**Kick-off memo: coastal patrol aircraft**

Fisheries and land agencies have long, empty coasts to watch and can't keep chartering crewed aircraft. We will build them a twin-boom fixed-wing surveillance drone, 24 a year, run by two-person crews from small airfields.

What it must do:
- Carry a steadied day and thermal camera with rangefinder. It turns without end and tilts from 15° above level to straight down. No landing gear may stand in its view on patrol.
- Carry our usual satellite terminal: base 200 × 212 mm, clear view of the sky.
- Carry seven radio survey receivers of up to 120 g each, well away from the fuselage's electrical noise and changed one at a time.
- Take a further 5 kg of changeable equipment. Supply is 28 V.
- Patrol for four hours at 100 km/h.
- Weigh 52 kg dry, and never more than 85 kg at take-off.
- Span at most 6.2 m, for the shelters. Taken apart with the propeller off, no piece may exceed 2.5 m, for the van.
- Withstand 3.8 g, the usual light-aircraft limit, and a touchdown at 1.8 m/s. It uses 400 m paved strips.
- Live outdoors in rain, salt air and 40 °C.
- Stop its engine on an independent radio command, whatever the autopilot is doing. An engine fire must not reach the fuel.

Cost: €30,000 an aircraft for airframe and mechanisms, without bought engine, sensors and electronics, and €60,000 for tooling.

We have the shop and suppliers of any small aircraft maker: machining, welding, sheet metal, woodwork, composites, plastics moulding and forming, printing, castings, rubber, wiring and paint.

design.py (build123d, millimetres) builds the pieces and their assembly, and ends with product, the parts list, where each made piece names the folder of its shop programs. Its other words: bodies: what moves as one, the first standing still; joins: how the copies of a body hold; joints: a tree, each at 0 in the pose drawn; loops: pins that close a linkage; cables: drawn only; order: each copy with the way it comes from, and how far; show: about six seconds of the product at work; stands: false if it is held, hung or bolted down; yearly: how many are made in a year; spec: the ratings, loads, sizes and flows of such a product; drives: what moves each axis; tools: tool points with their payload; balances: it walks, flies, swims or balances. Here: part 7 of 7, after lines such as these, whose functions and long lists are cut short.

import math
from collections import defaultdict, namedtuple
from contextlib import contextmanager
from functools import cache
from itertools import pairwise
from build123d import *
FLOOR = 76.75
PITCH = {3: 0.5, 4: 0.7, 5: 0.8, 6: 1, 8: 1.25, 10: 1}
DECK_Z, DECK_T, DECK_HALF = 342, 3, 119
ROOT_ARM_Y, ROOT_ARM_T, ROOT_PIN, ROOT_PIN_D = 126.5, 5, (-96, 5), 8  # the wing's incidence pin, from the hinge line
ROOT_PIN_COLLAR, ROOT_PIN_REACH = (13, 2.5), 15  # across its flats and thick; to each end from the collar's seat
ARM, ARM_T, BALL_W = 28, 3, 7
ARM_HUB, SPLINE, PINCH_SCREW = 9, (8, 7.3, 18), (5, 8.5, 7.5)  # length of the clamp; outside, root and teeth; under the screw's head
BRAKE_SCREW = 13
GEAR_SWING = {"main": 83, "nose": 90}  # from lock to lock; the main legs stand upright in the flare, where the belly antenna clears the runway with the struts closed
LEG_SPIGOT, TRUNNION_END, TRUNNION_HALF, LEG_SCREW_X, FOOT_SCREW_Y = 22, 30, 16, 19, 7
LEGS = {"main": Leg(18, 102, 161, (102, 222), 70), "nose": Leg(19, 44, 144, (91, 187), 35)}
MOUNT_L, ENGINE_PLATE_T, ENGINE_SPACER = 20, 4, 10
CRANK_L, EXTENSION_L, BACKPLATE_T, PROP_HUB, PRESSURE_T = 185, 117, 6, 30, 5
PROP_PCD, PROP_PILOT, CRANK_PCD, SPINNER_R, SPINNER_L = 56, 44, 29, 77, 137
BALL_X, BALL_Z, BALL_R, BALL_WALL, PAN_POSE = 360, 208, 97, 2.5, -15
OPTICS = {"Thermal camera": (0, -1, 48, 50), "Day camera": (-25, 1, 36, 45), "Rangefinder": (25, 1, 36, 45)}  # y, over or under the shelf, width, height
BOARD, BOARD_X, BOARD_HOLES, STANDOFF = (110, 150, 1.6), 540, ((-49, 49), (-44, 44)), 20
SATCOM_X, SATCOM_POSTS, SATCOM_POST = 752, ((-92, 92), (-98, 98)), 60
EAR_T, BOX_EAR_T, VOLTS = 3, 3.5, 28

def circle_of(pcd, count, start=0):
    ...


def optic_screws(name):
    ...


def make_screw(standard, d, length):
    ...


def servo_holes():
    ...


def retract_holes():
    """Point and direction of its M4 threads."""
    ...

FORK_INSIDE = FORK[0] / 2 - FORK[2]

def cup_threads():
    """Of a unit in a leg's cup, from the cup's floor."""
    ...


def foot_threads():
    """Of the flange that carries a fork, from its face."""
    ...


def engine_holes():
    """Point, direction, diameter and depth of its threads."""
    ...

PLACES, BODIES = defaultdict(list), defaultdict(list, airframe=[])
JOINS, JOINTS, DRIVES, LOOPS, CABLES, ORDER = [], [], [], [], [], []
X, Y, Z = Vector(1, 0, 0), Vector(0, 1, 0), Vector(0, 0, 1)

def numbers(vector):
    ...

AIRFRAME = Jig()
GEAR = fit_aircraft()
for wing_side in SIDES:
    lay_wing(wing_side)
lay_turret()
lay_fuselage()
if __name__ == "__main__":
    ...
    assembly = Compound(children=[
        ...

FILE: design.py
        *[place * make_screw("ISO4762", 4, 30) for place in PLACES["Cap screw M4x30"]],  # Cap screw M4x30
        *[place * make_screw("ISO4762", 5, 16) for place in PLACES["Cap screw M5x16"]],  # Cap screw M5x16
        *[place * make_screw("ISO4762", 5, 20) for place in PLACES["Cap screw M5x20"]],  # Cap screw M5x20
        *[place * make_screw("ISO4762", 5, 50) for place in PLACES["Cap screw M5x50"]],  # Cap screw M5x50
        *[place * make_screw("ISO4762", 5, 75) for place in PLACES["Cap screw M5x75"]],  # Cap screw M5x75
        *[place * make_screw("ISO4762", 6, 10) for place in PLACES["Cap screw M6x10"]],  # Cap screw M6x10
        *[place * make_screw("ISO4762", 6, 25) for place in PLACES["Cap screw M6x25"]],  # Cap screw M6x25
        *[place * make_screw("ISO4762", 8, 45) for place in PLACES["Cap screw M8x45"]],  # Cap screw M8x45
        *[place * make_screw("TAPPING", 2.9, 9.5) for place in PLACES["Tapping screw 2.9x9.5"]],  # Tapping screw 2.9x9.5
    ])


ALU, ALU_7075, ALU_5052 = "aluminium 6061-T6", "aluminium 7075-T6", "aluminium 5052-H32"
GREY, LIGHT, DARK, SMOKED = "#a9abb1 paint", "#c6c8cc paint", "#26272a paint", "#141518 plastic"
BARE, BLACK, WOOD, PRINTED = "aluminium", "black anodised aluminium", "plywood", "grey plastic"
PRIMED = "#b9bda6 paint"  # epoxy primer, on all that we make of bare aluminium and on the bought spar bushes; threads, close fits and braid contacts are masked


def made(folder, material, finish, **more):
    return {"folder": folder, "material": material, "finish": PRIMED if finish == BARE else finish, **more}


def bought(name, material, finish, grams, **more):
    return {"bought": name, "material": material, "finish": finish, "grams": grams, **more}


def thread(at, along, d, length, male=False):
    return {"male": male, "d": d, "pitch": PITCH[d], "from": numbers(Vector(at)), "to": numbers(Vector(at) + Vector(along) * length)}


def both(name, left, right=None):
    return {"left " + name: left, "right " + name: left if right is None else right}


product = {
    "name": "Twin-boom surveillance aircraft",
    "yearly": 24,
    "pieces": {
        "Left centre shell": made("left_centre_shell", "ASA", GREY),
        "Left turret shell": made("left_turret_shell", "ASA", GREY),
        "Left fore shell": made("left_fore_shell", "ASA", GREY),
        "Left cowl": made("left_cowl", "PC", GREY),
        "Right centre shell": made("right_centre_shell", "ASA", GREY),
        "Right turret shell": made("right_turret_shell", "ASA", GREY),
        "Right fore shell": made("right_fore_shell", "ASA", GREY),
        "Right cowl": made("right_cowl", "PC", GREY),
        "Nose cone": made("nose_cone", "ASA", GREY),
        "Radome": made("radome", "ASA", GREY),
        "Antenna pad": made("antenna_pad", "resin", PRINTED),
        "Cover tab": made("cover_tab", ALU, BARE),
        "Left top scoop tail": made("left_top_scoop_tail", "resin", GREY),
        "Right top scoop tail": made("right_top_scoop_tail", "resin", GREY),
        "Camera bezel": made("camera_bezel", "resin", DARK),
        "Grille bezel": made("grille_bezel", "resin", DARK),
        "Altimeter bezel": made("altimeter_bezel", "resin", DARK),
        "Lamp bezel": made("lamp_bezel", "resin", DARK),
        "Sensor bezel": made("sensor_bezel", "resin", DARK),
        "Camera pane": made("camera_pane", "acrylic", SMOKED),
        "Altimeter pane": made("altimeter_pane", "acrylic", SMOKED),
        "Lamp pane": made("lamp_pane", "acrylic", SMOKED),
        "Sensor pane": made("sensor_pane", "acrylic", SMOKED),
        "Camera hatch": made("camera_hatch", "resin", GREY),
        "Rear side hatch": made("rear_side_hatch", "resin", GREY),
        "Front side hatch": made("front_side_hatch", "resin", GREY),
        "Nose plate": made("nose_plate", "resin", GREY),
        "Vent plate": made("vent_plate", "resin", DARK),
        "Radome latch": made("radome_latch", "resin", DARK),
        "Top scoop front": made("top_scoop_front", "resin", GREY, inside=DARK),
        "Left belly scoop front": made("left_belly_scoop_front", "resin", GREY),
        "Left root cuff front": made("left_root_cuff_front", "resin", GREY),
        "Left tip front": made("left_tip_front", "resin", GREY),
        "Right belly scoop front": made("right_belly_scoop_front", "resin", GREY),
        "Right root cuff front": made("right_root_cuff_front", "resin", GREY),
        "Right tip front": made("right_tip_front", "resin", GREY),
        "Tail root front": made("tail_root_front", "resin", GREY),
        "Tail cap front": made("tail_cap_front", "resin", GREY),
        "Pylon front": made("pylon_front", "resin", GREY),
        "Top scoop middle": made("top_scoop_middle", "resin", GREY),
        "Left belly scoop middle": made("left_belly_scoop_middle", "resin", GREY),
        "Left root cuff upper": made("left_root_cuff_upper", "resin", GREY),
        "Left root cuff lower": made("left_root_cuff_lower", "resin", GREY),
        "Right belly scoop middle": made("right_belly_scoop_middle", "resin", GREY),
        "Right root cuff upper": made("right_root_cuff_upper", "resin", GREY),
        "Right root cuff lower": made("right_root_cuff_lower", "resin", GREY),
        "Tail root middle": made("tail_root_middle", "resin", GREY),
        "Top scoop rear": made("top_scoop_rear", "resin", GREY),
        "Left belly scoop rear": made("left_belly_scoop_rear", "resin", GREY),
        "Left root cuff rear": made("left_root_cuff_rear", "resin", GREY),
        "Left tip rear": made("left_tip_rear", "resin", GREY),
        "Right belly scoop rear": made("right_belly_scoop_rear", "resin", GREY),
        "Right root cuff rear": made("right_root_cuff_rear", "resin", GREY),
        "Right tip rear": made("right_tip_rear", "resin", GREY),
        "Tail root rear": made("tail_root_rear", "resin", GREY),
        "Tail cap rear": made("tail_cap_rear", "resin", GREY),
        "Pylon rear": made("pylon_rear", "resin", GREY),
        "Front turret collar": made("front_turret_collar", "resin", GREY),
        "Left turret collar": made("left_turret_collar", "resin", GREY),
        "Right turret collar": made("right_turret_collar", "resin", GREY),
        "Nose cap": made("nose_cap", "resin", GREY),
        "Probe socket": made("probe_socket", ALU, BLACK),
        "Frame 1": made("frame_1", "plywood", WOOD),
        "Frame 2": made("frame_2", "plywood", WOOD),
        "Frame 3": made("frame_3", "plywood", WOOD),
        "Frame 4": made("frame_4", "plywood", WOOD),
        "Rear spar plate": made("rear_spar_plate", ALU_7075, BARE),
        "Front spar plate": made("front_spar_plate", ALU_7075, BARE),
        "Spar cleat": made("spar_cleat", ALU, BARE),
        "Belly former": made("belly_former", "plywood", WOOD),
        "Roof former": made("roof_former", "plywood", WOOD),
        "Engine bearer": made("engine_bearer", ALU, BARE),
        "Cross beam": made("cross_beam", ALU, BARE),
        "Keel plate": made("keel_plate", ALU_7075, BARE),
        "Left side panel": made("left_side_panel", ALU_5052, BARE),
        "Right side panel": made("right_side_panel", ALU_5052, BARE),
        "Left longeron": made("left_longeron", ALU, BARE),
        "Right longeron": made("right_longeron", ALU, BARE),
        "Left firewall post": made("left_firewall_post", ALU, BARE),
        "Right firewall post": made("right_firewall_post", ALU, BARE),
        "Firewall": made("firewall", "stainless steel 304", "stainless steel"),
        "Scoop wall": made("scoop_wall", "stainless steel 304", "stainless steel"),
        "Deck": made("deck", ALU, BARE),
        "Mudguard": made("mudguard", "resin", PRINTED),
        "Tank tray": made("tank_tray", ALU, BARE),
        "Fuel tank": made("fuel_tank", "HDPE", "white plastic"),
        "Power board": made("power_board", "FR4", "green"),
        "Left inner wing upper skin": made("left_inner_wing_upper_skin", "ASA", GREY),
        "Left inner wing lower skin": made("left_inner_wing_lower_skin", "ASA", GREY),
        "Left outer wing upper skin": made("left_outer_wing_upper_skin", "ASA", GREY),
        "Left outer wing lower skin": made("left_outer_wing_lower_skin", "ASA", GREY),
        "Left tail outer skin": made("left_tail_outer_skin", "ASA", GREY),
        "Left tail inner skin": made("left_tail_inner_skin", "ASA", GREY),
        "Left flap upper skin": made("left_flap_upper_skin", "ASA", GREY),
        "Left flap lower skin": made("left_flap_lower_skin", "ASA", GREY),
        "Left aileron upper skin": made("left_aileron_upper_skin", "ASA", GREY),
        "Left aileron lower skin": made("left_aileron_lower_skin", "ASA", GREY),
        "Left ruddervator upper skin": made("left_ruddervator_upper_skin", "ASA", GREY),
        "Left ruddervator lower skin": made("left_ruddervator_lower_skin", "ASA", GREY),
        "Left inner boot": made("left_inner_boot", "ASA", DARK),
        "Left outer boot": made("left_outer_boot", "ASA", DARK),
        "Left boom tube": made("left_boom_tube", ALU_7075, BARE),
        "Right inner wing upper skin": made("right_inner_wing_upper_skin", "ASA", GREY),
        "Right inner wing lower skin": made("right_inner_wing_lower_skin", "ASA", GREY),
        "Right outer wing upper skin": made("right_outer_wing_upper_skin", "ASA", GREY),
        "Right outer wing lower skin": made("right_outer_wing_lower_skin", "ASA", GREY),
        "Right tail outer skin": made("right_tail_outer_skin", "ASA", GREY),
        "Right tail inner skin": made("right_tail_inner_skin", "ASA", GREY),
        "Right flap upper skin": made("right_flap_upper_skin", "ASA", GREY),
        "Right flap lower skin": made("right_flap_lower_skin", "ASA", GREY),
        "Right aileron upper skin": made("right_aileron_upper_skin", "ASA", GREY),
        "Right aileron lower skin": made("right_aileron_lower_skin", "ASA", GREY),
        "Right ruddervator upper skin": made("right_ruddervator_upper_skin", "ASA", GREY),
        "Right ruddervator lower skin": made("right_ruddervator_lower_skin", "ASA", GREY),
        "Right inner boot": made("right_inner_boot", "ASA", DARK),
        "Right outer boot": made("right_outer_boot", "ASA", DARK),
        "Right boom tube": made("right_boom_tube", ALU_7075, BARE),
        "Inner rib 1": made("inner_rib_1", "plywood", WOOD),
        "Inner rib 2": made("inner_rib_2", "plywood", WOOD),
        "Inner rib 3": made("inner_rib_3", "plywood", WOOD),
        "Inner rib 4": made("inner_rib_4", "plywood", WOOD),
        "Inner rib 5": made("inner_rib_5", "plywood", WOOD),
        "Outer rib 1": made("outer_rib_1", "plywood", WOOD),
        "Hinge rib 1": made("hinge_rib_1", ALU, BARE),
        "Outer rib 2": made("outer_rib_2", "plywood", WOOD),
        "Hinge rib 2": made("hinge_rib_2", ALU, BARE),
        "Outer rib 3": made("outer_rib_3", "plywood", WOOD),
        "Outer rib 4": made("outer_rib_4", "plywood", WOOD),
        "Outer rib 5": made("outer_rib_5", "plywood", WOOD),
        "Outer rib 6": made("outer_rib_6", "plywood", WOOD),
        "Hinge rib 3": made("hinge_rib_3", ALU, BARE),
        "Inner foam rib 1": made("inner_foam_rib_1", "foam", "white"),
        "Inner foam rib 2": made("inner_foam_rib_2", "foam", "white"),
        "Inner foam rib 3": made("inner_foam_rib_3", "foam", "white"),
        "Inner foam rib 4": made("inner_foam_rib_4", "foam", "white"),
        "Inner foam rib 5": made("inner_foam_rib_5", "foam", "white"),
        "Inner foam rib 6": made("inner_foam_rib_6", "foam", "white"),
        "Outer foam rib 1": made("outer_foam_rib_1", "foam", "white"),
        "Outer foam rib 2": made("outer_foam_rib_2", "foam", "white"),
        "Outer foam rib 3": made("outer_foam_rib_3", "foam", "white"),
        "Outer foam rib 4": made("outer_foam_rib_4", "foam", "white"),
        "Outer foam rib 5": made("outer_foam_rib_5", "foam", "white"),
        "Tail foam rib 1": made("tail_foam_rib_1", "foam", "white"),
        "Tail foam rib 2": made("tail_foam_rib_2", "foam", "white"),
        "Tail foam rib 3": made("tail_foam_rib_3", "foam", "white"),
        "Wing arch 1": made("wing_arch_1", "plywood", WOOD),
        "Wing arch 2": made("wing_arch_2", "plywood", WOOD),
        "Wing arch 3": made("wing_arch_3", "plywood", WOOD),
        "Tail arch 1": made("tail_arch_1", "plywood", WOOD),
        "Tail rib 1": made("tail_rib_1", "plywood", WOOD),
        "Tail root rib": made("tail_root_rib", ALU, BARE),
        "Tail rib 2": made("tail_rib_2", "plywood", WOOD),
        "Tail rib 3": made("tail_rib_3", "plywood", WOOD),
        "Tail top rib": made("tail_top_rib", ALU, BARE),
        "Wing web": made("wing_web", "plywood", WOOD),
        "Tail web": made("tail_web", "plywood", WOOD),
        "Flap stiffener": made("flap_stiffener", ALU_7075, BARE),
        "Flap horn": made("flap_horn", ALU, BARE),
        "Flap middle rib": made("flap_middle_rib", "plywood", WOOD),
        "Flap inner rib": made("flap_inner_rib", "plywood", GREY),
        "Flap outer rib": made("flap_outer_rib", "plywood", GREY),
        "Aileron stiffener": made("aileron_stiffener", ALU_7075, BARE),
        "Aileron middle rib": made("aileron_middle_rib", "plywood", WOOD),
        "Aileron horn": made("aileron_horn", ALU, BARE),
        "Aileron inner rib": made("aileron_inner_rib", "plywood", GREY),
        "Aileron outer rib": made("aileron_outer_rib", "plywood", GREY),
        "Ruddervator stiffener": made("ruddervator_stiffener", ALU_7075, BARE),
        "Ruddervator middle rib": made("ruddervator_middle_rib", "plywood", WOOD),
        "Ruddervator horn": made("ruddervator_horn", ALU, BARE),
        "Ruddervator inner rib": made("ruddervator_inner_rib", "plywood", GREY),
        "Ruddervator outer rib": made("ruddervator_outer_rib", "plywood", GREY),
        "Inner spar": made("inner_spar", ALU_7075, BARE),
        "Spar sleeve": made("spar_sleeve", ALU_7075, BARE),
        "Outer spar": made("outer_spar", ALU_7075, BARE),
        "Rear spar": made("rear_spar", ALU_7075, BARE),
        "Root arm": made("root_arm", ALU_7075, BARE),
        "Wing dowel": made("wing_dowel", ALU_7075, BARE),
        "Wing hinge rod": made("wing_hinge_rod", ALU_7075, BARE),
        "Tail hinge rod": made("tail_hinge_rod", ALU_7075, BARE),
        "Tail spar": made("tail_spar", ALU_7075, BARE),
        "Spar nut": made("spar_nut", ALU, BARE),
        "Trailing edge strip": made("trailing_edge_strip", "plywood", GREY),
        "Pod hardpoint": made("pod_hardpoint", ALU, BARE),
        "Boom rib": made("boom_rib", ALU, BARE),
        "Servo hatch": made("servo_hatch", ALU, GREY),
        "Plug hatch": made("plug_hatch", "PC", GREY),
        "Hatch rail": made("hatch_rail", ALU, BARE),
        "Pushrod fairing": made("pushrod_fairing", "resin", GREY),
        "Sensor fairing": made("sensor_fairing", "resin", GREY),
        "Tail blister": made("tail_blister", "resin", GREY),
        "Nose door front": made("nose_door_front", "resin", GREY),
        "Drum front": made("drum_front", "resin", LIGHT),
        "Nose door rear": made("nose_door_rear", "resin", GREY),
        "Drum rear": made("drum_rear", "resin", LIGHT),
        "Apex joiner": made("apex_joiner", "aluminium 6061-T4", BARE),
        "Nacelle upper skin": made("nacelle_upper_skin", "ASA", GREY),
        "Nacelle lower skin": made("nacelle_lower_skin", "ASA", GREY),
        "Boom upper skin": made("boom_upper_skin", "ASA", GREY),
        "Boom lower skin": made("boom_lower_skin", "ASA", GREY),
        "Nacelle cap": made("nacelle_cap", "resin", GREY),
        "Nacelle blade": made("nacelle_blade", "resin", GREY),
        "Boom plate": made("boom_plate", ALU_7075, BARE),
        "Boom web": made("boom_web", ALU_5052, BARE),
        "Right boom chord": made("right_boom_chord", ALU, BARE),
        "Left boom chord": made("left_boom_chord", ALU, BARE),
        "Boom socket": made("boom_socket", ALU, BARE),
        "Nacelle former": made("nacelle_former", "plywood", WOOD),
        "Boom former 1": made("boom_former_1", "plywood", WOOD),
        "Boom former 2": made("boom_former_2", "plywood", WOOD),
        "Boom former 3": made("boom_former_3", "plywood", WOOD),
        "Boom sleeve": made("boom_sleeve", ALU, BARE),
        "Main leg": made("main_leg", ALU_7075, BARE),
        "Nose leg": made("nose_leg", ALU_7075, BARE),
        "Strut retainer": made("strut_retainer", ALU, BARE),
        "Wheel fork": made("wheel_fork", ALU_7075, BARE),
        "Main door": made("main_door", "ASA", GREY),
        "Blister nose": made("blister_nose", "resin", GREY),
        "Blister tail": made("blister_tail", "resin", GREY),
        "Driven door lug": made("driven_door_lug", "resin", GREY),
        "Door lug": made("door_lug", "resin", GREY),
        "Door actuator bracket": made("door_actuator_bracket", "resin", GREY),
        "Door pin bracket": made("door_pin_bracket", "resin", GREY),
        "Nose door actuator bracket": made("nose_door_actuator_bracket", "ASA", PRINTED),
        "Nose door pin bracket": made("nose_door_pin_bracket", "ASA", PRINTED),
        "Plain pod body": made("plain_pod_body", "resin", GREY),
        "Fat pod body": made("fat_pod_body", "resin", GREY),
        "Small pod body": made("small_pod_body", "resin", GREY),
        "Pointed pod nose": made("pointed_pod_nose", "resin", GREY),
        "Probe pod nose": made("probe_pod_nose", "resin", GREY),
        "Fat pod nose": made("fat_pod_nose", "resin", GREY),
        "Small pod nose": made("small_pod_nose", "resin", GREY),
        "Short pod tail": made("short_pod_tail", "resin", GREY),
        "Long pod tail": made("long_pod_tail", "resin", GREY),
        "Fat pod tail": made("fat_pod_tail", "resin", GREY),
        "Pod extension": made("pod_extension", "resin", GREY),
        "Pod fin": made("pod_fin", "resin", GREY),
        "Engine plate": made("engine_plate", ALU_7075, BARE),
        "Cooling baffle": made("cooling_baffle", ALU_5052, BARE),
        "Baffle seal": made("baffle_seal", "silicone", "black rubber", flexible=True),
        "Baffle front seal": made("baffle_front_seal", "silicone", "black rubber", flexible=True),
        "Baffle wall seal": made("baffle_wall_seal", "silicone", "black rubber", flexible=True),
        "Propeller extension": made("propeller_extension", ALU_7075, BLACK),
        "Spinner backplate": made("spinner_backplate", ALU, BLACK),
        "Pressure plate": made("pressure_plate", ALU, BLACK),
        "Pan housing": made("pan_housing", ALU, BARE),
        "Pan shaft": made("pan_shaft", ALU, BARE),
        "Bearing spacer": made("bearing_spacer", ALU, BARE),
        "Trunnion": made("trunnion", ALU, BARE),
        "Pan cap": made("pan_cap", ALU, BARE),
        "Yoke bridge": made("yoke_bridge", ALU, BARE),
        "Yoke arm": made("yoke_arm", ALU, BARE),
        "Optics shelf": made("optics_shelf", ALU, BARE),
        "Cheek": made("cheek", "resin", LIGHT),
        "Servo": bought("sealed brushless servo actuator 28 V, 6 N m, 11.3 N m peak, CAN, 102 x 69 x 28", "aluminium", BLACK, 358, threads=[thread((x, y, -14), Z, 4, 28) for x, y in servo_holes()]),
        "Servo shaft": bought("sealed brushless servo actuator 28 V, 6 N m, 11.3 N m peak, CAN, 102 x 69 x 28", "steel", "steel", 12, threads=[thread((0, 3.7, 0), Y, 4, 10.3)]),
        "Servo arm": bought("splined clamp arm for the servo, 28 mm, tapped M3", "aluminium", BLACK, 6, threads=[thread((0, BALL_W / 2, -ARM), Y, 3, ARM_T), thread((-0.5, *PINCH_SCREW[1:]), -X, 3, 4.5)]),
        "Ball link": bought("ball link M4, bore 3, 7 wide", "aluminium", BLACK, 2, threads=[thread((21, 0, 0), -X, 4, 10)]),
        "Link ball": bought("ball link M4, bore 3, 7 wide", "steel", "chrome", 1.5),
        "Pushrod": {"bought": "ROD M4x80"},
        "Hinge bush": bought("flanged plain bush 6 x 8 x 4, flange 12, plastic", "PA6", "dark grey plastic", 0.22),
        "Hinge spacer": bought("nylon spacer sleeve 6.2 x 10 x 16", "PA6", "white plastic", 0.9),
        "Retract unit": bought("electric retract actuator 28 V, self-locking screw, end switches, 6 N m, travel set from 80 to 90 deg, down-lock for 350 N m", "aluminium", BLACK, 430, threads=[thread(at, along, 4, 8) for at, along in retract_holes()]),
        "Retract trunnion": bought("electric retract actuator 28 V, self-locking screw, end switches, 6 N m, travel set from 80 to 90 deg, down-lock for 350 N m", "steel", "steel", 90, threads=[thread((-LEG_SCREW_X, 0, LEG_SPIGOT / 2), Z, 4, TRUNNION_HALF - LEG_SPIGOT / 2)]),
        "Main wheel": bought("aircraft wheel 90 x 28, ball bearings, electromagnetic brake 28 V", "aluminium hub with tyre", "black rubber", 135),
        "Main wheel hub": bought("aircraft wheel 90 x 28, ball bearings, electromagnetic brake 28 V", "steel", "steel", 65, threads=[thread((0, BRAKE_SCREW, FORK_INSIDE), -Z, 4, 8)]),
        "Nose wheel": bought("aircraft wheel 90 x 28, ball bearings", "aluminium hub with tyre", "black rubber", 135),
        "Nose wheel hub": bought("aircraft wheel 90 x 28, ball bearings", "steel", "steel", 28, threads=[thread((0, BRAKE_SCREW, FORK_INSIDE), -Z, 4, 8)]),
        "Steering shaft": bought("round planetary servo actuator 32 x 46, 28 V, 3 N m, 6 N m peak, CAN, 8 mm spline", "steel", "steel", 7),
        "Steering bush": bought("plain bush 28 x 32 x 10, plastic", "PA6", "dark grey plastic", 2.2),
        "Steering thrust bush": bought("flanged plain bush 28 x 32 x 12, flange 38, plastic", "PA6", "dark grey plastic", 3.4),
        "Main oleo strut": bought("oleo strut 32 mm with splined piston, stroke 70, gas spring 300 to 1500 N, oil damped", "aluminium", BLACK, 170, threads=[thread(Vector(at) + Z * LEGS["main"].floor, *hole) for at, *hole in cup_threads()]),
        "Main oleo piston": bought("oleo strut 32 mm with splined piston, stroke 70, gas spring 300 to 1500 N, oil damped", "steel", "chrome", 120, threads=[thread(*hole) for hole in foot_threads()]),
        "Nose oleo strut": bought("steerable oleo strut 28 mm with collar, 8 mm spline socket and splined piston, stroke 35, gas spring 100 to 1000 N, oil damped", "aluminium", BLACK, 100),
        "Nose oleo piston": bought("steerable oleo strut 28 mm with collar, 8 mm spline socket and splined piston, stroke 35, gas spring 100 to 1000 N, oil damped", "steel", "chrome", 70, threads=[thread(*hole) for hole in foot_threads()]),
        "Steering servo": bought("round planetary servo actuator 32 x 46, 28 V, 3 N m, 6 N m peak, CAN, 8 mm spline", "steel", BLACK, 150, threads=[thread(*hole) for hole in cup_threads()]),
        "Door actuator": bought("self-locking gear motor actuator 12 x 38, 28 V, 0.5 N m, end switches", "steel", GREY, 24),
        "Door actuator shaft": bought("self-locking gear motor actuator 12 x 38, 28 V, 0.5 N m, end switches", "steel", "steel", 2),
        "Door pin": {"bought": "ISO2338 4x30"},

        "Engine": bought("petrol motor: opposed twin two-stroke engine 170 cc, fuel injected, 13.4 kW at 7000 rpm", "aluminium", "cast aluminium", 3650, threads=[thread(*hole) for hole in engine_holes()]),
        "Crankshaft": bought("petrol motor: opposed twin two-stroke engine 170 cc, fuel injected, 13.4 kW at 7000 rpm", "steel", "steel", 340, threads=[thread((x, y, CRANK_L - 3), -Z, 5, 11) for x, y in circle_of(CRANK_PCD, 6)]),
        "Generator stator": bought("permanent-magnet generator 96 mm, 1 kW, three phase", "laminated steel and copper", "copper", 480),
        "Generator rotor": bought("permanent-magnet generator 96 mm, 1 kW, three phase", "steel with magnets", BLACK, 290),
        "Muffler": bought("muffler for a 170 cc twin, with turned-down tailpipe", "stainless steel 304", "stainless steel", 490),
        "Engine mount": bought("vibration mount 25 x 20, tapped M6 at both ends", "steel plates on a rubber core", "black", 26, threads=[thread((0, 0, 0), Z, 6, 6.5), thread((0, 0, MOUNT_L), -Z, 6, 6.5)]),
        "Engine spacer": bought("aluminium round spacer M6 x 10, plain, outside 12", "aluminium", BARE, 2.2),
        "Spar spacer": bought("aluminium round spacer M6 x 30, plain, outside 12", "aluminium", BARE, 6.6),
        "Spar bush": bought("crush tube for M8, 12 x 30, aluminium 7075", "aluminium", PRIMED, 4.9),
        "Incidence pin": bought("shouldered locating pin 8 g6 x 12.5, hexagon collar 13, shank M8 x 15, hardened stainless", "stainless steel 420", "stainless steel", 13, threads=[thread((0, 0, 1 - ROOT_ARM_T), -Z, 8, ROOT_PIN_REACH + 1 - ROOT_ARM_T, True)]),
        "Clinch nut M3": {"bought": "CLINCH M3"},
        "Clinch nut M4": {"bought": "CLINCH M4"},
        "Lock nut M4": {"bought": "ISO10511 M4"},
        "Lock nut M8": {"bought": "ISO7040 M8"},
        "Blind rivet, grip 2": bought("blind rivet 4 x 6, dome, aluminium, grip 1 to 3", "aluminium", BARE, 0.5, set=True),
        "Blind rivet, grip 2.7": bought("blind rivet 4 x 6, dome, aluminium, grip 1 to 3", "aluminium", BARE, 0.5, set=True),
        "Blind rivet, grip 3.2": bought("blind rivet 4 x 8, dome, aluminium, grip 3 to 5", "aluminium", BARE, 0.6, set=True),
        "Blind rivet, grip 3.5": bought("blind rivet 4 x 8, dome, aluminium, grip 3 to 5", "aluminium", BARE, 0.6, set=True),
        "Blind rivet, grip 4": bought("blind rivet 4 x 8, dome, aluminium, grip 3 to 5", "aluminium", BARE, 0.6, set=True),
        "Firewall grommet": bought("split fireproof silicone grommet for a 16 mm hole, 16 x 7, 0.5 mm panel", "silicone rubber", "black rubber", 1.2, flexible=True),
        "Antenna grommet": bought("split fireproof silicone grommet for a 10.2 mm hole, 10.2 x 3, panel to 1.4 mm", "silicone rubber", "black rubber", 0.7, flexible=True),
        "Tank bung": bought("fuel tank bung, NBR, 40 mm hole, two bores of 7", "rubber NBR", "black rubber", 10, flexible=True),
        "Tank pad": bought("self-adhesive NBR foam block 70 x 30 x 25", "foam", "black", 6),
        "Radome seal": bought("T-section seam seal 12 x 2.3, stem 1, EPDM, cut to 2360", "rubber EPDM", "dark grey rubber", 28, flexible=True),
        "Side hatch seal": bought("T-section seam seal 12 x 2.3, stem 1, EPDM, cut to 630", "rubber EPDM", "dark grey rubber", 8, flexible=True),
        "Vent membrane": bought("self-adhesive vent membrane 104 x 20, water-repellent polyester, IP65", "PET", "dark grey", 0.5, flexible=True),
        "GNSS antenna": bought("active GNSS patch antenna 36 x 36, 5 V", "plastic", "black plastic", 30),
        "Propeller": bought("wide three-blade pusher propeller 20 x 24, carbon", "carbon laminate", DARK, 310),
        "Spinner": bought("three-blade spinner cone 154, carbon", "carbon laminate", DARK, 125),
        "Bearing outer ring": bought("thin section bearing 30 x 42 x 7, radial, 2.9 kN", "bearing steel", "ground steel", 12),
        "Bearing inner ring": bought("thin section bearing 30 x 42 x 7, radial, 2.9 kN", "bearing steel", "ground steel", 10.2),
        "Bearing balls": bought("thin section bearing 30 x 42 x 7, radial, 2.9 kN", "steel balls in a brass cage", "brass", 2.8),
        "Circlip": bought("shaft circlip DIN 471 30 x 1.5, groove 28.6 x 1.6", "spring steel", "blackened spring steel", 3.2),
        "Pan stator": bought("frameless gimbal motor 50 x 14, potted, bore 26, 28 V, 0.42 N m", "laminated steel and copper", "copper", 113),
        "Pan rotor": bought("frameless gimbal motor 50 x 14, potted, bore 26, 28 V, 0.42 N m", "steel ring with neodymium magnets", "nickel", 49),
        "Tilt stator": bought("frameless gimbal motor 50 x 8, potted, bore 26, 28 V, 0.25 N m", "laminated steel and copper", "copper", 83),
        "Tilt rotor": bought("frameless gimbal motor 50 x 8, potted, bore 26, 28 V, 0.25 N m", "steel ring with neodymium magnets", "nickel", 32),
        "Tilt encoder ring": bought("magnetic encoder ring 26 x 36 x 3", "steel", "dark grey", 9),
        "Pan encoder ring": bought("magnetic encoder ring 24 x 36 x 3", "steel", "dark grey", 10),
        "Pan encoder": bought("absolute ring encoder head 44 mm, 19 bit, 5 V", "FR4", "green", 8),
        "Tilt encoder": bought("absolute ring encoder head 50 mm, 19 bit, 5 V", "FR4", "green", 9),
        "Gimbal IMU": bought("potted MEMS gyro and accelerometer module, 5 V", "plastic", BLACK, 6),
        "Tilt seal": bought("self-adhesive felt ring 151 x 140 x 1", "felt", "dark grey", 0.8),
        "Turret isolator": bought("anti-vibration bush for a 10 mm hole, 15 x 7, used in pairs", "silicone rubber", "black rubber", 0.5, flexible=True),
        "Isolator sleeve": bought("flanged steel sleeve for a pair of anti-vibration bushes, M5 x 9", "steel", "steel", 2.6),
        "Slip ring": bought("capsule slip ring 12.4 mm, 24 circuits, 2 A", "plastic", "black plastic", 9),
        "Slip ring rotor": bought("capsule slip ring 12.4 mm, 24 circuits, 2 A", "plastic", "black plastic", 4),
        "Thermal camera": bought("thermal camera core 640 x 512 with zoom lens, 12 V 6 W", "aluminium", BLACK, 380, threads=[thread((x, y - OPTICS["Thermal camera"][0], 0), Z * OPTICS["Thermal camera"][1], 3, 6) for x, y in optic_screws("Thermal camera")]),
        "Day camera": bought("block camera, 30x zoom, 12 V 5 W", "aluminium", BLACK, 230, threads=[thread((x, y - OPTICS["Day camera"][0], 0), Z * OPTICS["Day camera"][1], 3, 6) for x, y in optic_screws("Day camera")]),
        "Rangefinder": bought("eye-safe laser rangefinder module, 12 V 3 W", "aluminium", BLACK, 160, threads=[thread((x, y - OPTICS["Rangefinder"][0], 0), Z * OPTICS["Rangefinder"][1], 3, 6) for x, y in optic_screws("Rangefinder")]),
        "Ball window 68": bought("germanium window 67.6 x 2.5", "glass", SMOKED, 47),
        "Ball window 42": bought("coated glass window 41.6 x 2.5", "glass", SMOKED, 8),
        "Ball window 13": bought("coated glass window 12.6 x 2.5", "glass", SMOKED, 0.8),
        "Gimbal controller": bought("two-axis gimbal servo controller 28 V 5 A, with 12 V and 5 V outputs", "aluminium", BLACK, 70),
        "Termination receiver": bought("flight termination receiver 28 V with relay output", "aluminium", BLACK, 60),
        "Autopilot": bought("autopilot with GNSS, IMU and air data sensors, CAN, 28 V 4 W", "aluminium", BLACK, 170),
        "Data radio": bought("data radio 28 V 20 W", "aluminium", BLACK, 160),
        "Mission computer": bought("mission computer 28 V 30 W, with 12 V outputs", "aluminium", BLACK, 620),
        "Fuel filter": bought("petrol filter 10 micron", "aluminium", BLACK, 40),
        "Header tank": bought("petrol header tank 0.25 l with felt air trap; inlet, fill port and central outlet for 4 mm hose", "HDPE", "white plastic", 60),
        "Fuel pump": bought("petrol pump 28 V 12 W with its own regulator, 3 bar", "aluminium", BLACK, 170),
        "Fuel valve": bought("petrol solenoid valve 28 V 4 W, normally shut", "aluminium", BLACK, 80),
        "Engine controller": bought("engine controller with ignition and injector drivers 28 V", "aluminium", BLACK, 190),
        "Generator regulator": bought("generator rectifier and regulator 28 V 1 kW", "aluminium", BLACK, 320),
        "Battery": bought("lithium-ion battery pack 7S4P 25.2 V 20 Ah with protection and thermistor", "lithium-ion cells", "blue plastic", 2250),
        "Satellite terminal": bought("satellite terminal with steered 150 mm dish, 28 V 60 W", "aluminium", "white paint", 1900),
        "Board standoff": bought("brass board pillar M3 x 20 with stud", "brass", "brass", 4.2, threads=[thread((0, 0, 0), -Z, 3, 6, True), thread((0, 0, STANDOFF), -Z, 3, 6)]),
        "Terminal post": bought("aluminium hexagon pillar M4 x 60 with stud", "aluminium", BARE, 7, threads=[thread((0, 0, 0), -Z, 4, 8, True), thread((0, 0, SATCOM_POST), -Z, 4, 8)]),
        "Side camera": bought("mapping camera 24 MP with wide lens, 12 V 4 W", "aluminium", BLACK, 190, threads=[thread((x, 0, 0), -Z, 3, 6) for x in (30, -30)]),
        "Laser altimeter": bought("laser altimeter 12 V 2 W", "aluminium", BLACK, 55),
        "Belly lamp": bought("LED anti-collision lamp 28 V 3 W", "aluminium", "white", 18),
        "Ground camera": bought("board camera 12 V 1 W", "plastic", BLACK, 14),
        "Magnetometer": bought("magnetometer, CAN, 28 V", "plastic", BLACK, 8),
        "Power node": bought("potted CAN power node 28 V 15 A, eight switched outputs with electronic fuses", "plastic", "black plastic", 18),
        "Plain pod receiver": bought("radio survey receiver, round, for the plain pod, 28 V 3 W", "aluminium", BLACK, 70),
        "Fat pod receiver": bought("radio survey receiver, round, for the fat pod, 28 V 3 W", "aluminium", BLACK, 120),
        "Small pod receiver": bought("radio survey receiver, round, for the small pod, 28 V 3 W", "aluminium", BLACK, 80),
        "Pod probe": bought("optical icing probe 30 x 38, 28 V", "aluminium", "steel", 35),
        "Red lamp": bought("LED navigation lamp, red, 28 V 2 W", "plastic", "#e0201a plastic", 16),
        "Green lamp": bought("LED navigation lamp, green, 28 V 2 W", "plastic", "#1e9a48 plastic", 8),
        "Strobe": bought("LED strobe, white, 28 V 4 W", "plastic", "white plastic", 8),
        "Beacon": bought("LED beacon 28 V 3 W", "plastic", GREY, 8),
        "Landing lamp": bought("LED landing lamp 28 V 5 W", "aluminium", "steel", 9),
        "Ice sensor": bought("flush ice sensor 10 mm, 28 V", "aluminium", DARK, 5),
        "Tail lamp": bought("LED tail lamp 28 V 2 W", "plastic", "#55565a plastic", 26),
        "Top antenna": bought("blade antenna VHF, 222 high", "glass laminate", DARK, 130),
        "Spine antenna": bought("blade antenna UHF, 186 high", "glass laminate", DARK, 70),
        "Belly antenna": bought("flexible blade antenna L band, 160 high", "wire in a rubber blade", DARK, 65),
        "Static wick": bought("static discharger", "plastic", DARK, 3),
        "Air data probe": bought("heated pitot probe 16 x 187, 28 V 30 W", "aluminium", "#9a9ca2 paint", 75),
        "Static port": bought("flush static port, 8 mm hole", "aluminium", DARK, 2),
        "Fuel filler": bought("self-closing fuel filler, 12 mm hole", "aluminium", BARE, 9),
        "Fuel vent": bought("flush tank vent with roll-over valve, 8 mm hole", "aluminium", BARE, 3),
        "Arming switch": bought("pull-pin stop switch 28 V 2 A, 12 mm hole", "aluminium", BLACK, 10),
        "Master switch": bought("battery master switch with key, 28 V 50 A, 12 mm hole", "plastic", BLACK, 35),
        "Hose barb": bought("push-in tank fitting, 8 mm stem, 4 mm hose tail at each end, brass", "brass", "brass", 9),
        "Tank strap": bought("hook-and-loop webbing strap 25 x 700", "webbing", "black", 14, flexible=True),
        "Button screw M3x5": {"bought": "ISO7380 M3x5"},
        "Button screw M3x6": {"bought": "ISO7380 M3x6"},
        "Button screw M3x8": {"bought": "ISO7380 M3x8"},
        "Button screw M4x8": {"bought": "ISO7380 M4x8"},
        "Button screw M4x10": {"bought": "ISO7380 M4x10"},
        "Button screw M4x12": {"bought": "ISO7380 M4x12"},
        "Button screw M4x20": {"bought": "ISO7380 M4x20"},
        "Button screw M4x25": {"bought": "ISO7380 M4x25"},
        "Button screw M4x40": {"bought": "ISO7380 M4x40"},
        "Button screw M5x12": {"bought": "ISO7380 M5x12"},
        "Button screw M6x8": {"bought": "ISO7380 M6x8"},
        "Button screw M6x45": {"bought": "ISO7380 M6x45"},
        "Cap screw M3x10": {"bought": "ISO4762 M3x10"},
        "Cap screw M3x12": {"bought": "ISO4762 M3x12"},
        "Cap screw M3x20": {"bought": "ISO4762 M3x20"},
        "Cap screw M4x16": {"bought": "ISO4762 M4x16"},
        "Cap screw M4x30": {"bought": "ISO4762 M4x30"},
        "Cap screw M5x16": {"bought": "ISO4762 M5x16"},
        "Cap screw M5x20": {"bought": "ISO4762 M5x20"},
        "Cap screw M5x50": {"bought": "ISO4762 M5x50"},
        "Cap screw M5x75": {"bought": "ISO4762 M5x75"},
        "Cap screw M6x10": {"bought": "ISO4762 M6x10"},
        "Cap screw M6x25": {"bought": "ISO4762 M6x25"},
        "Cap screw M8x45": {"bought": "ISO4762 M8x45"},
        "Tapping screw 2.9x9.5": {"bought": "TAPPING 2.9x9.5"},
    },
    "bodies": dict(BODIES),
    "joins": JOINS,  # screws in metal go in with medium threadlocker, and hoses have crimped ear clips
    "joints": JOINTS,
    "loops": LOOPS,
    "drives": DRIVES,
    "tools": [{"on": "Deck-1", "at": [BALL_X, 0, DECK_Z - FLOOR], "payload_kg": 5}],  # more equipment under the radome, 2 kg at least: centre of mass at 34% of the mean chord without, 30% with 2 kg, 25% with 5; neutral point, with the body, about 36%
    "balances": True,
    "stands": False,
    # BUS, 28 V: generator regulator (1 kW, set to 25 A) and, through the master switch, two batteries (7S, on a Y lead, 30 A); each source by an XT60 lead and a 30 A fuse
    #   on the power board. The regulator only rectifies, so no current can turn the propeller; the engine is started with a ground starter on the spinner.
    #   autopilot socket, 2 A fuse, 1 A: autopilot, with GNSS antenna and data radio on their leads; the radio has the top and belly antennas
    #   payload socket, 3 A fuse, 1.5 A: mission computer; from it belly lamp, and at 12 V side and ground cameras and altimeter; it has data leads to
    #     autopilot, satellite terminal and gimbal controller
    #   terminal socket, 5 A fuse, 2.2 A: satellite terminal
    #   stop socket, 2 A fuse: termination receiver, with the spine antenna, and arming switch in series with the coil of relay K1; either one cuts the engine socket, and nothing else
    #   equipment socket, 4 A fuse: free for the changeable equipment
    # DRIVE, 28 V: on BUS too, so that a stop leaves servos and landing gear powered. Each socket carries the autopilot's CAN pair too; servos and actuators have their drivers and encoders inside.
    #   left and right wing sockets, 10 A fuse, 7 A peak each, to three power nodes; each load has its own switched output there, whose electronic fuse trips first:
    #     inner wing node: pod receivers and probes (1 A fuses)
    #     outer wing node: flap and aileron servos (1.5 A peak, 3 A fuses), magnetometer, lamp and strobe (0.5 A fuses)
    #     boom node: ruddervator servo and retract unit (1.5 A, 3 A fuses), door actuator (0.3 A), wheel brake (0.5 A, pulse-width output with flyback diode),
    #       ice sensor, landing lamp, tail lamp and beacon (1 A fuses)
    #   nose gear socket, 5 A fuse, 2.5 A: retract unit, steering servo and door actuator
    #   heater socket, 2 A fuse, 1.1 A: air data probe
    #   gimbal socket, 5 A fuse, 3 A: gimbal controller, which drives the pan motor and reads its encoder, and through the slip ring
    #     the tilt motor, its encoder and the IMU that steadies the line of sight (5 V), and the three optics (12 V)
    #   engine socket, the only one through K1 (10 A), 5 A fuse, 2.5 A: engine controller, then ignition, injector, throttle, fuel pump and fuel valve (shut without current)
    "cables": CABLES,  # each lead has a keyed plug at its ends and at the joints of wing and boom, is tied down beside it, and is sleeved where it passes a cut edge without a grommet
    "order": ORDER,
    "show": [
        {"move": {"propeller": 720, "pan": 60, "tilt": 45, **both("aileron", 20, -20), **both("ruddervator", 25, -25)}, "seconds": 1.3},
        {"move": {"propeller": 1440, "pan": -110, "tilt": 80, **both("aileron", -20, 20), **both("ruddervator", -25, 25)}, "seconds": 1.5},
        {"move": {"propeller": 2160, "pan": 0, "tilt": 10, **both("aileron", 0), **both("ruddervator", 12), **both("flap", 35), **both("door", 90), "nose door": 90}, "seconds": 1.2},
        {"move": {"propeller": 2880, **both("gear", GEAR_SWING["main"]), "nose gear": GEAR_SWING["nose"]}, "seconds": 1.5},
        {"move": {"propeller": 3240, "steering": 30, **both("oleo", 70), "nose oleo": 35, **both("wheel", 360), "nose wheel": 360}, "seconds": 0.8}],
    "spec": {"grams": 52000, "volts": VOLTS},
}
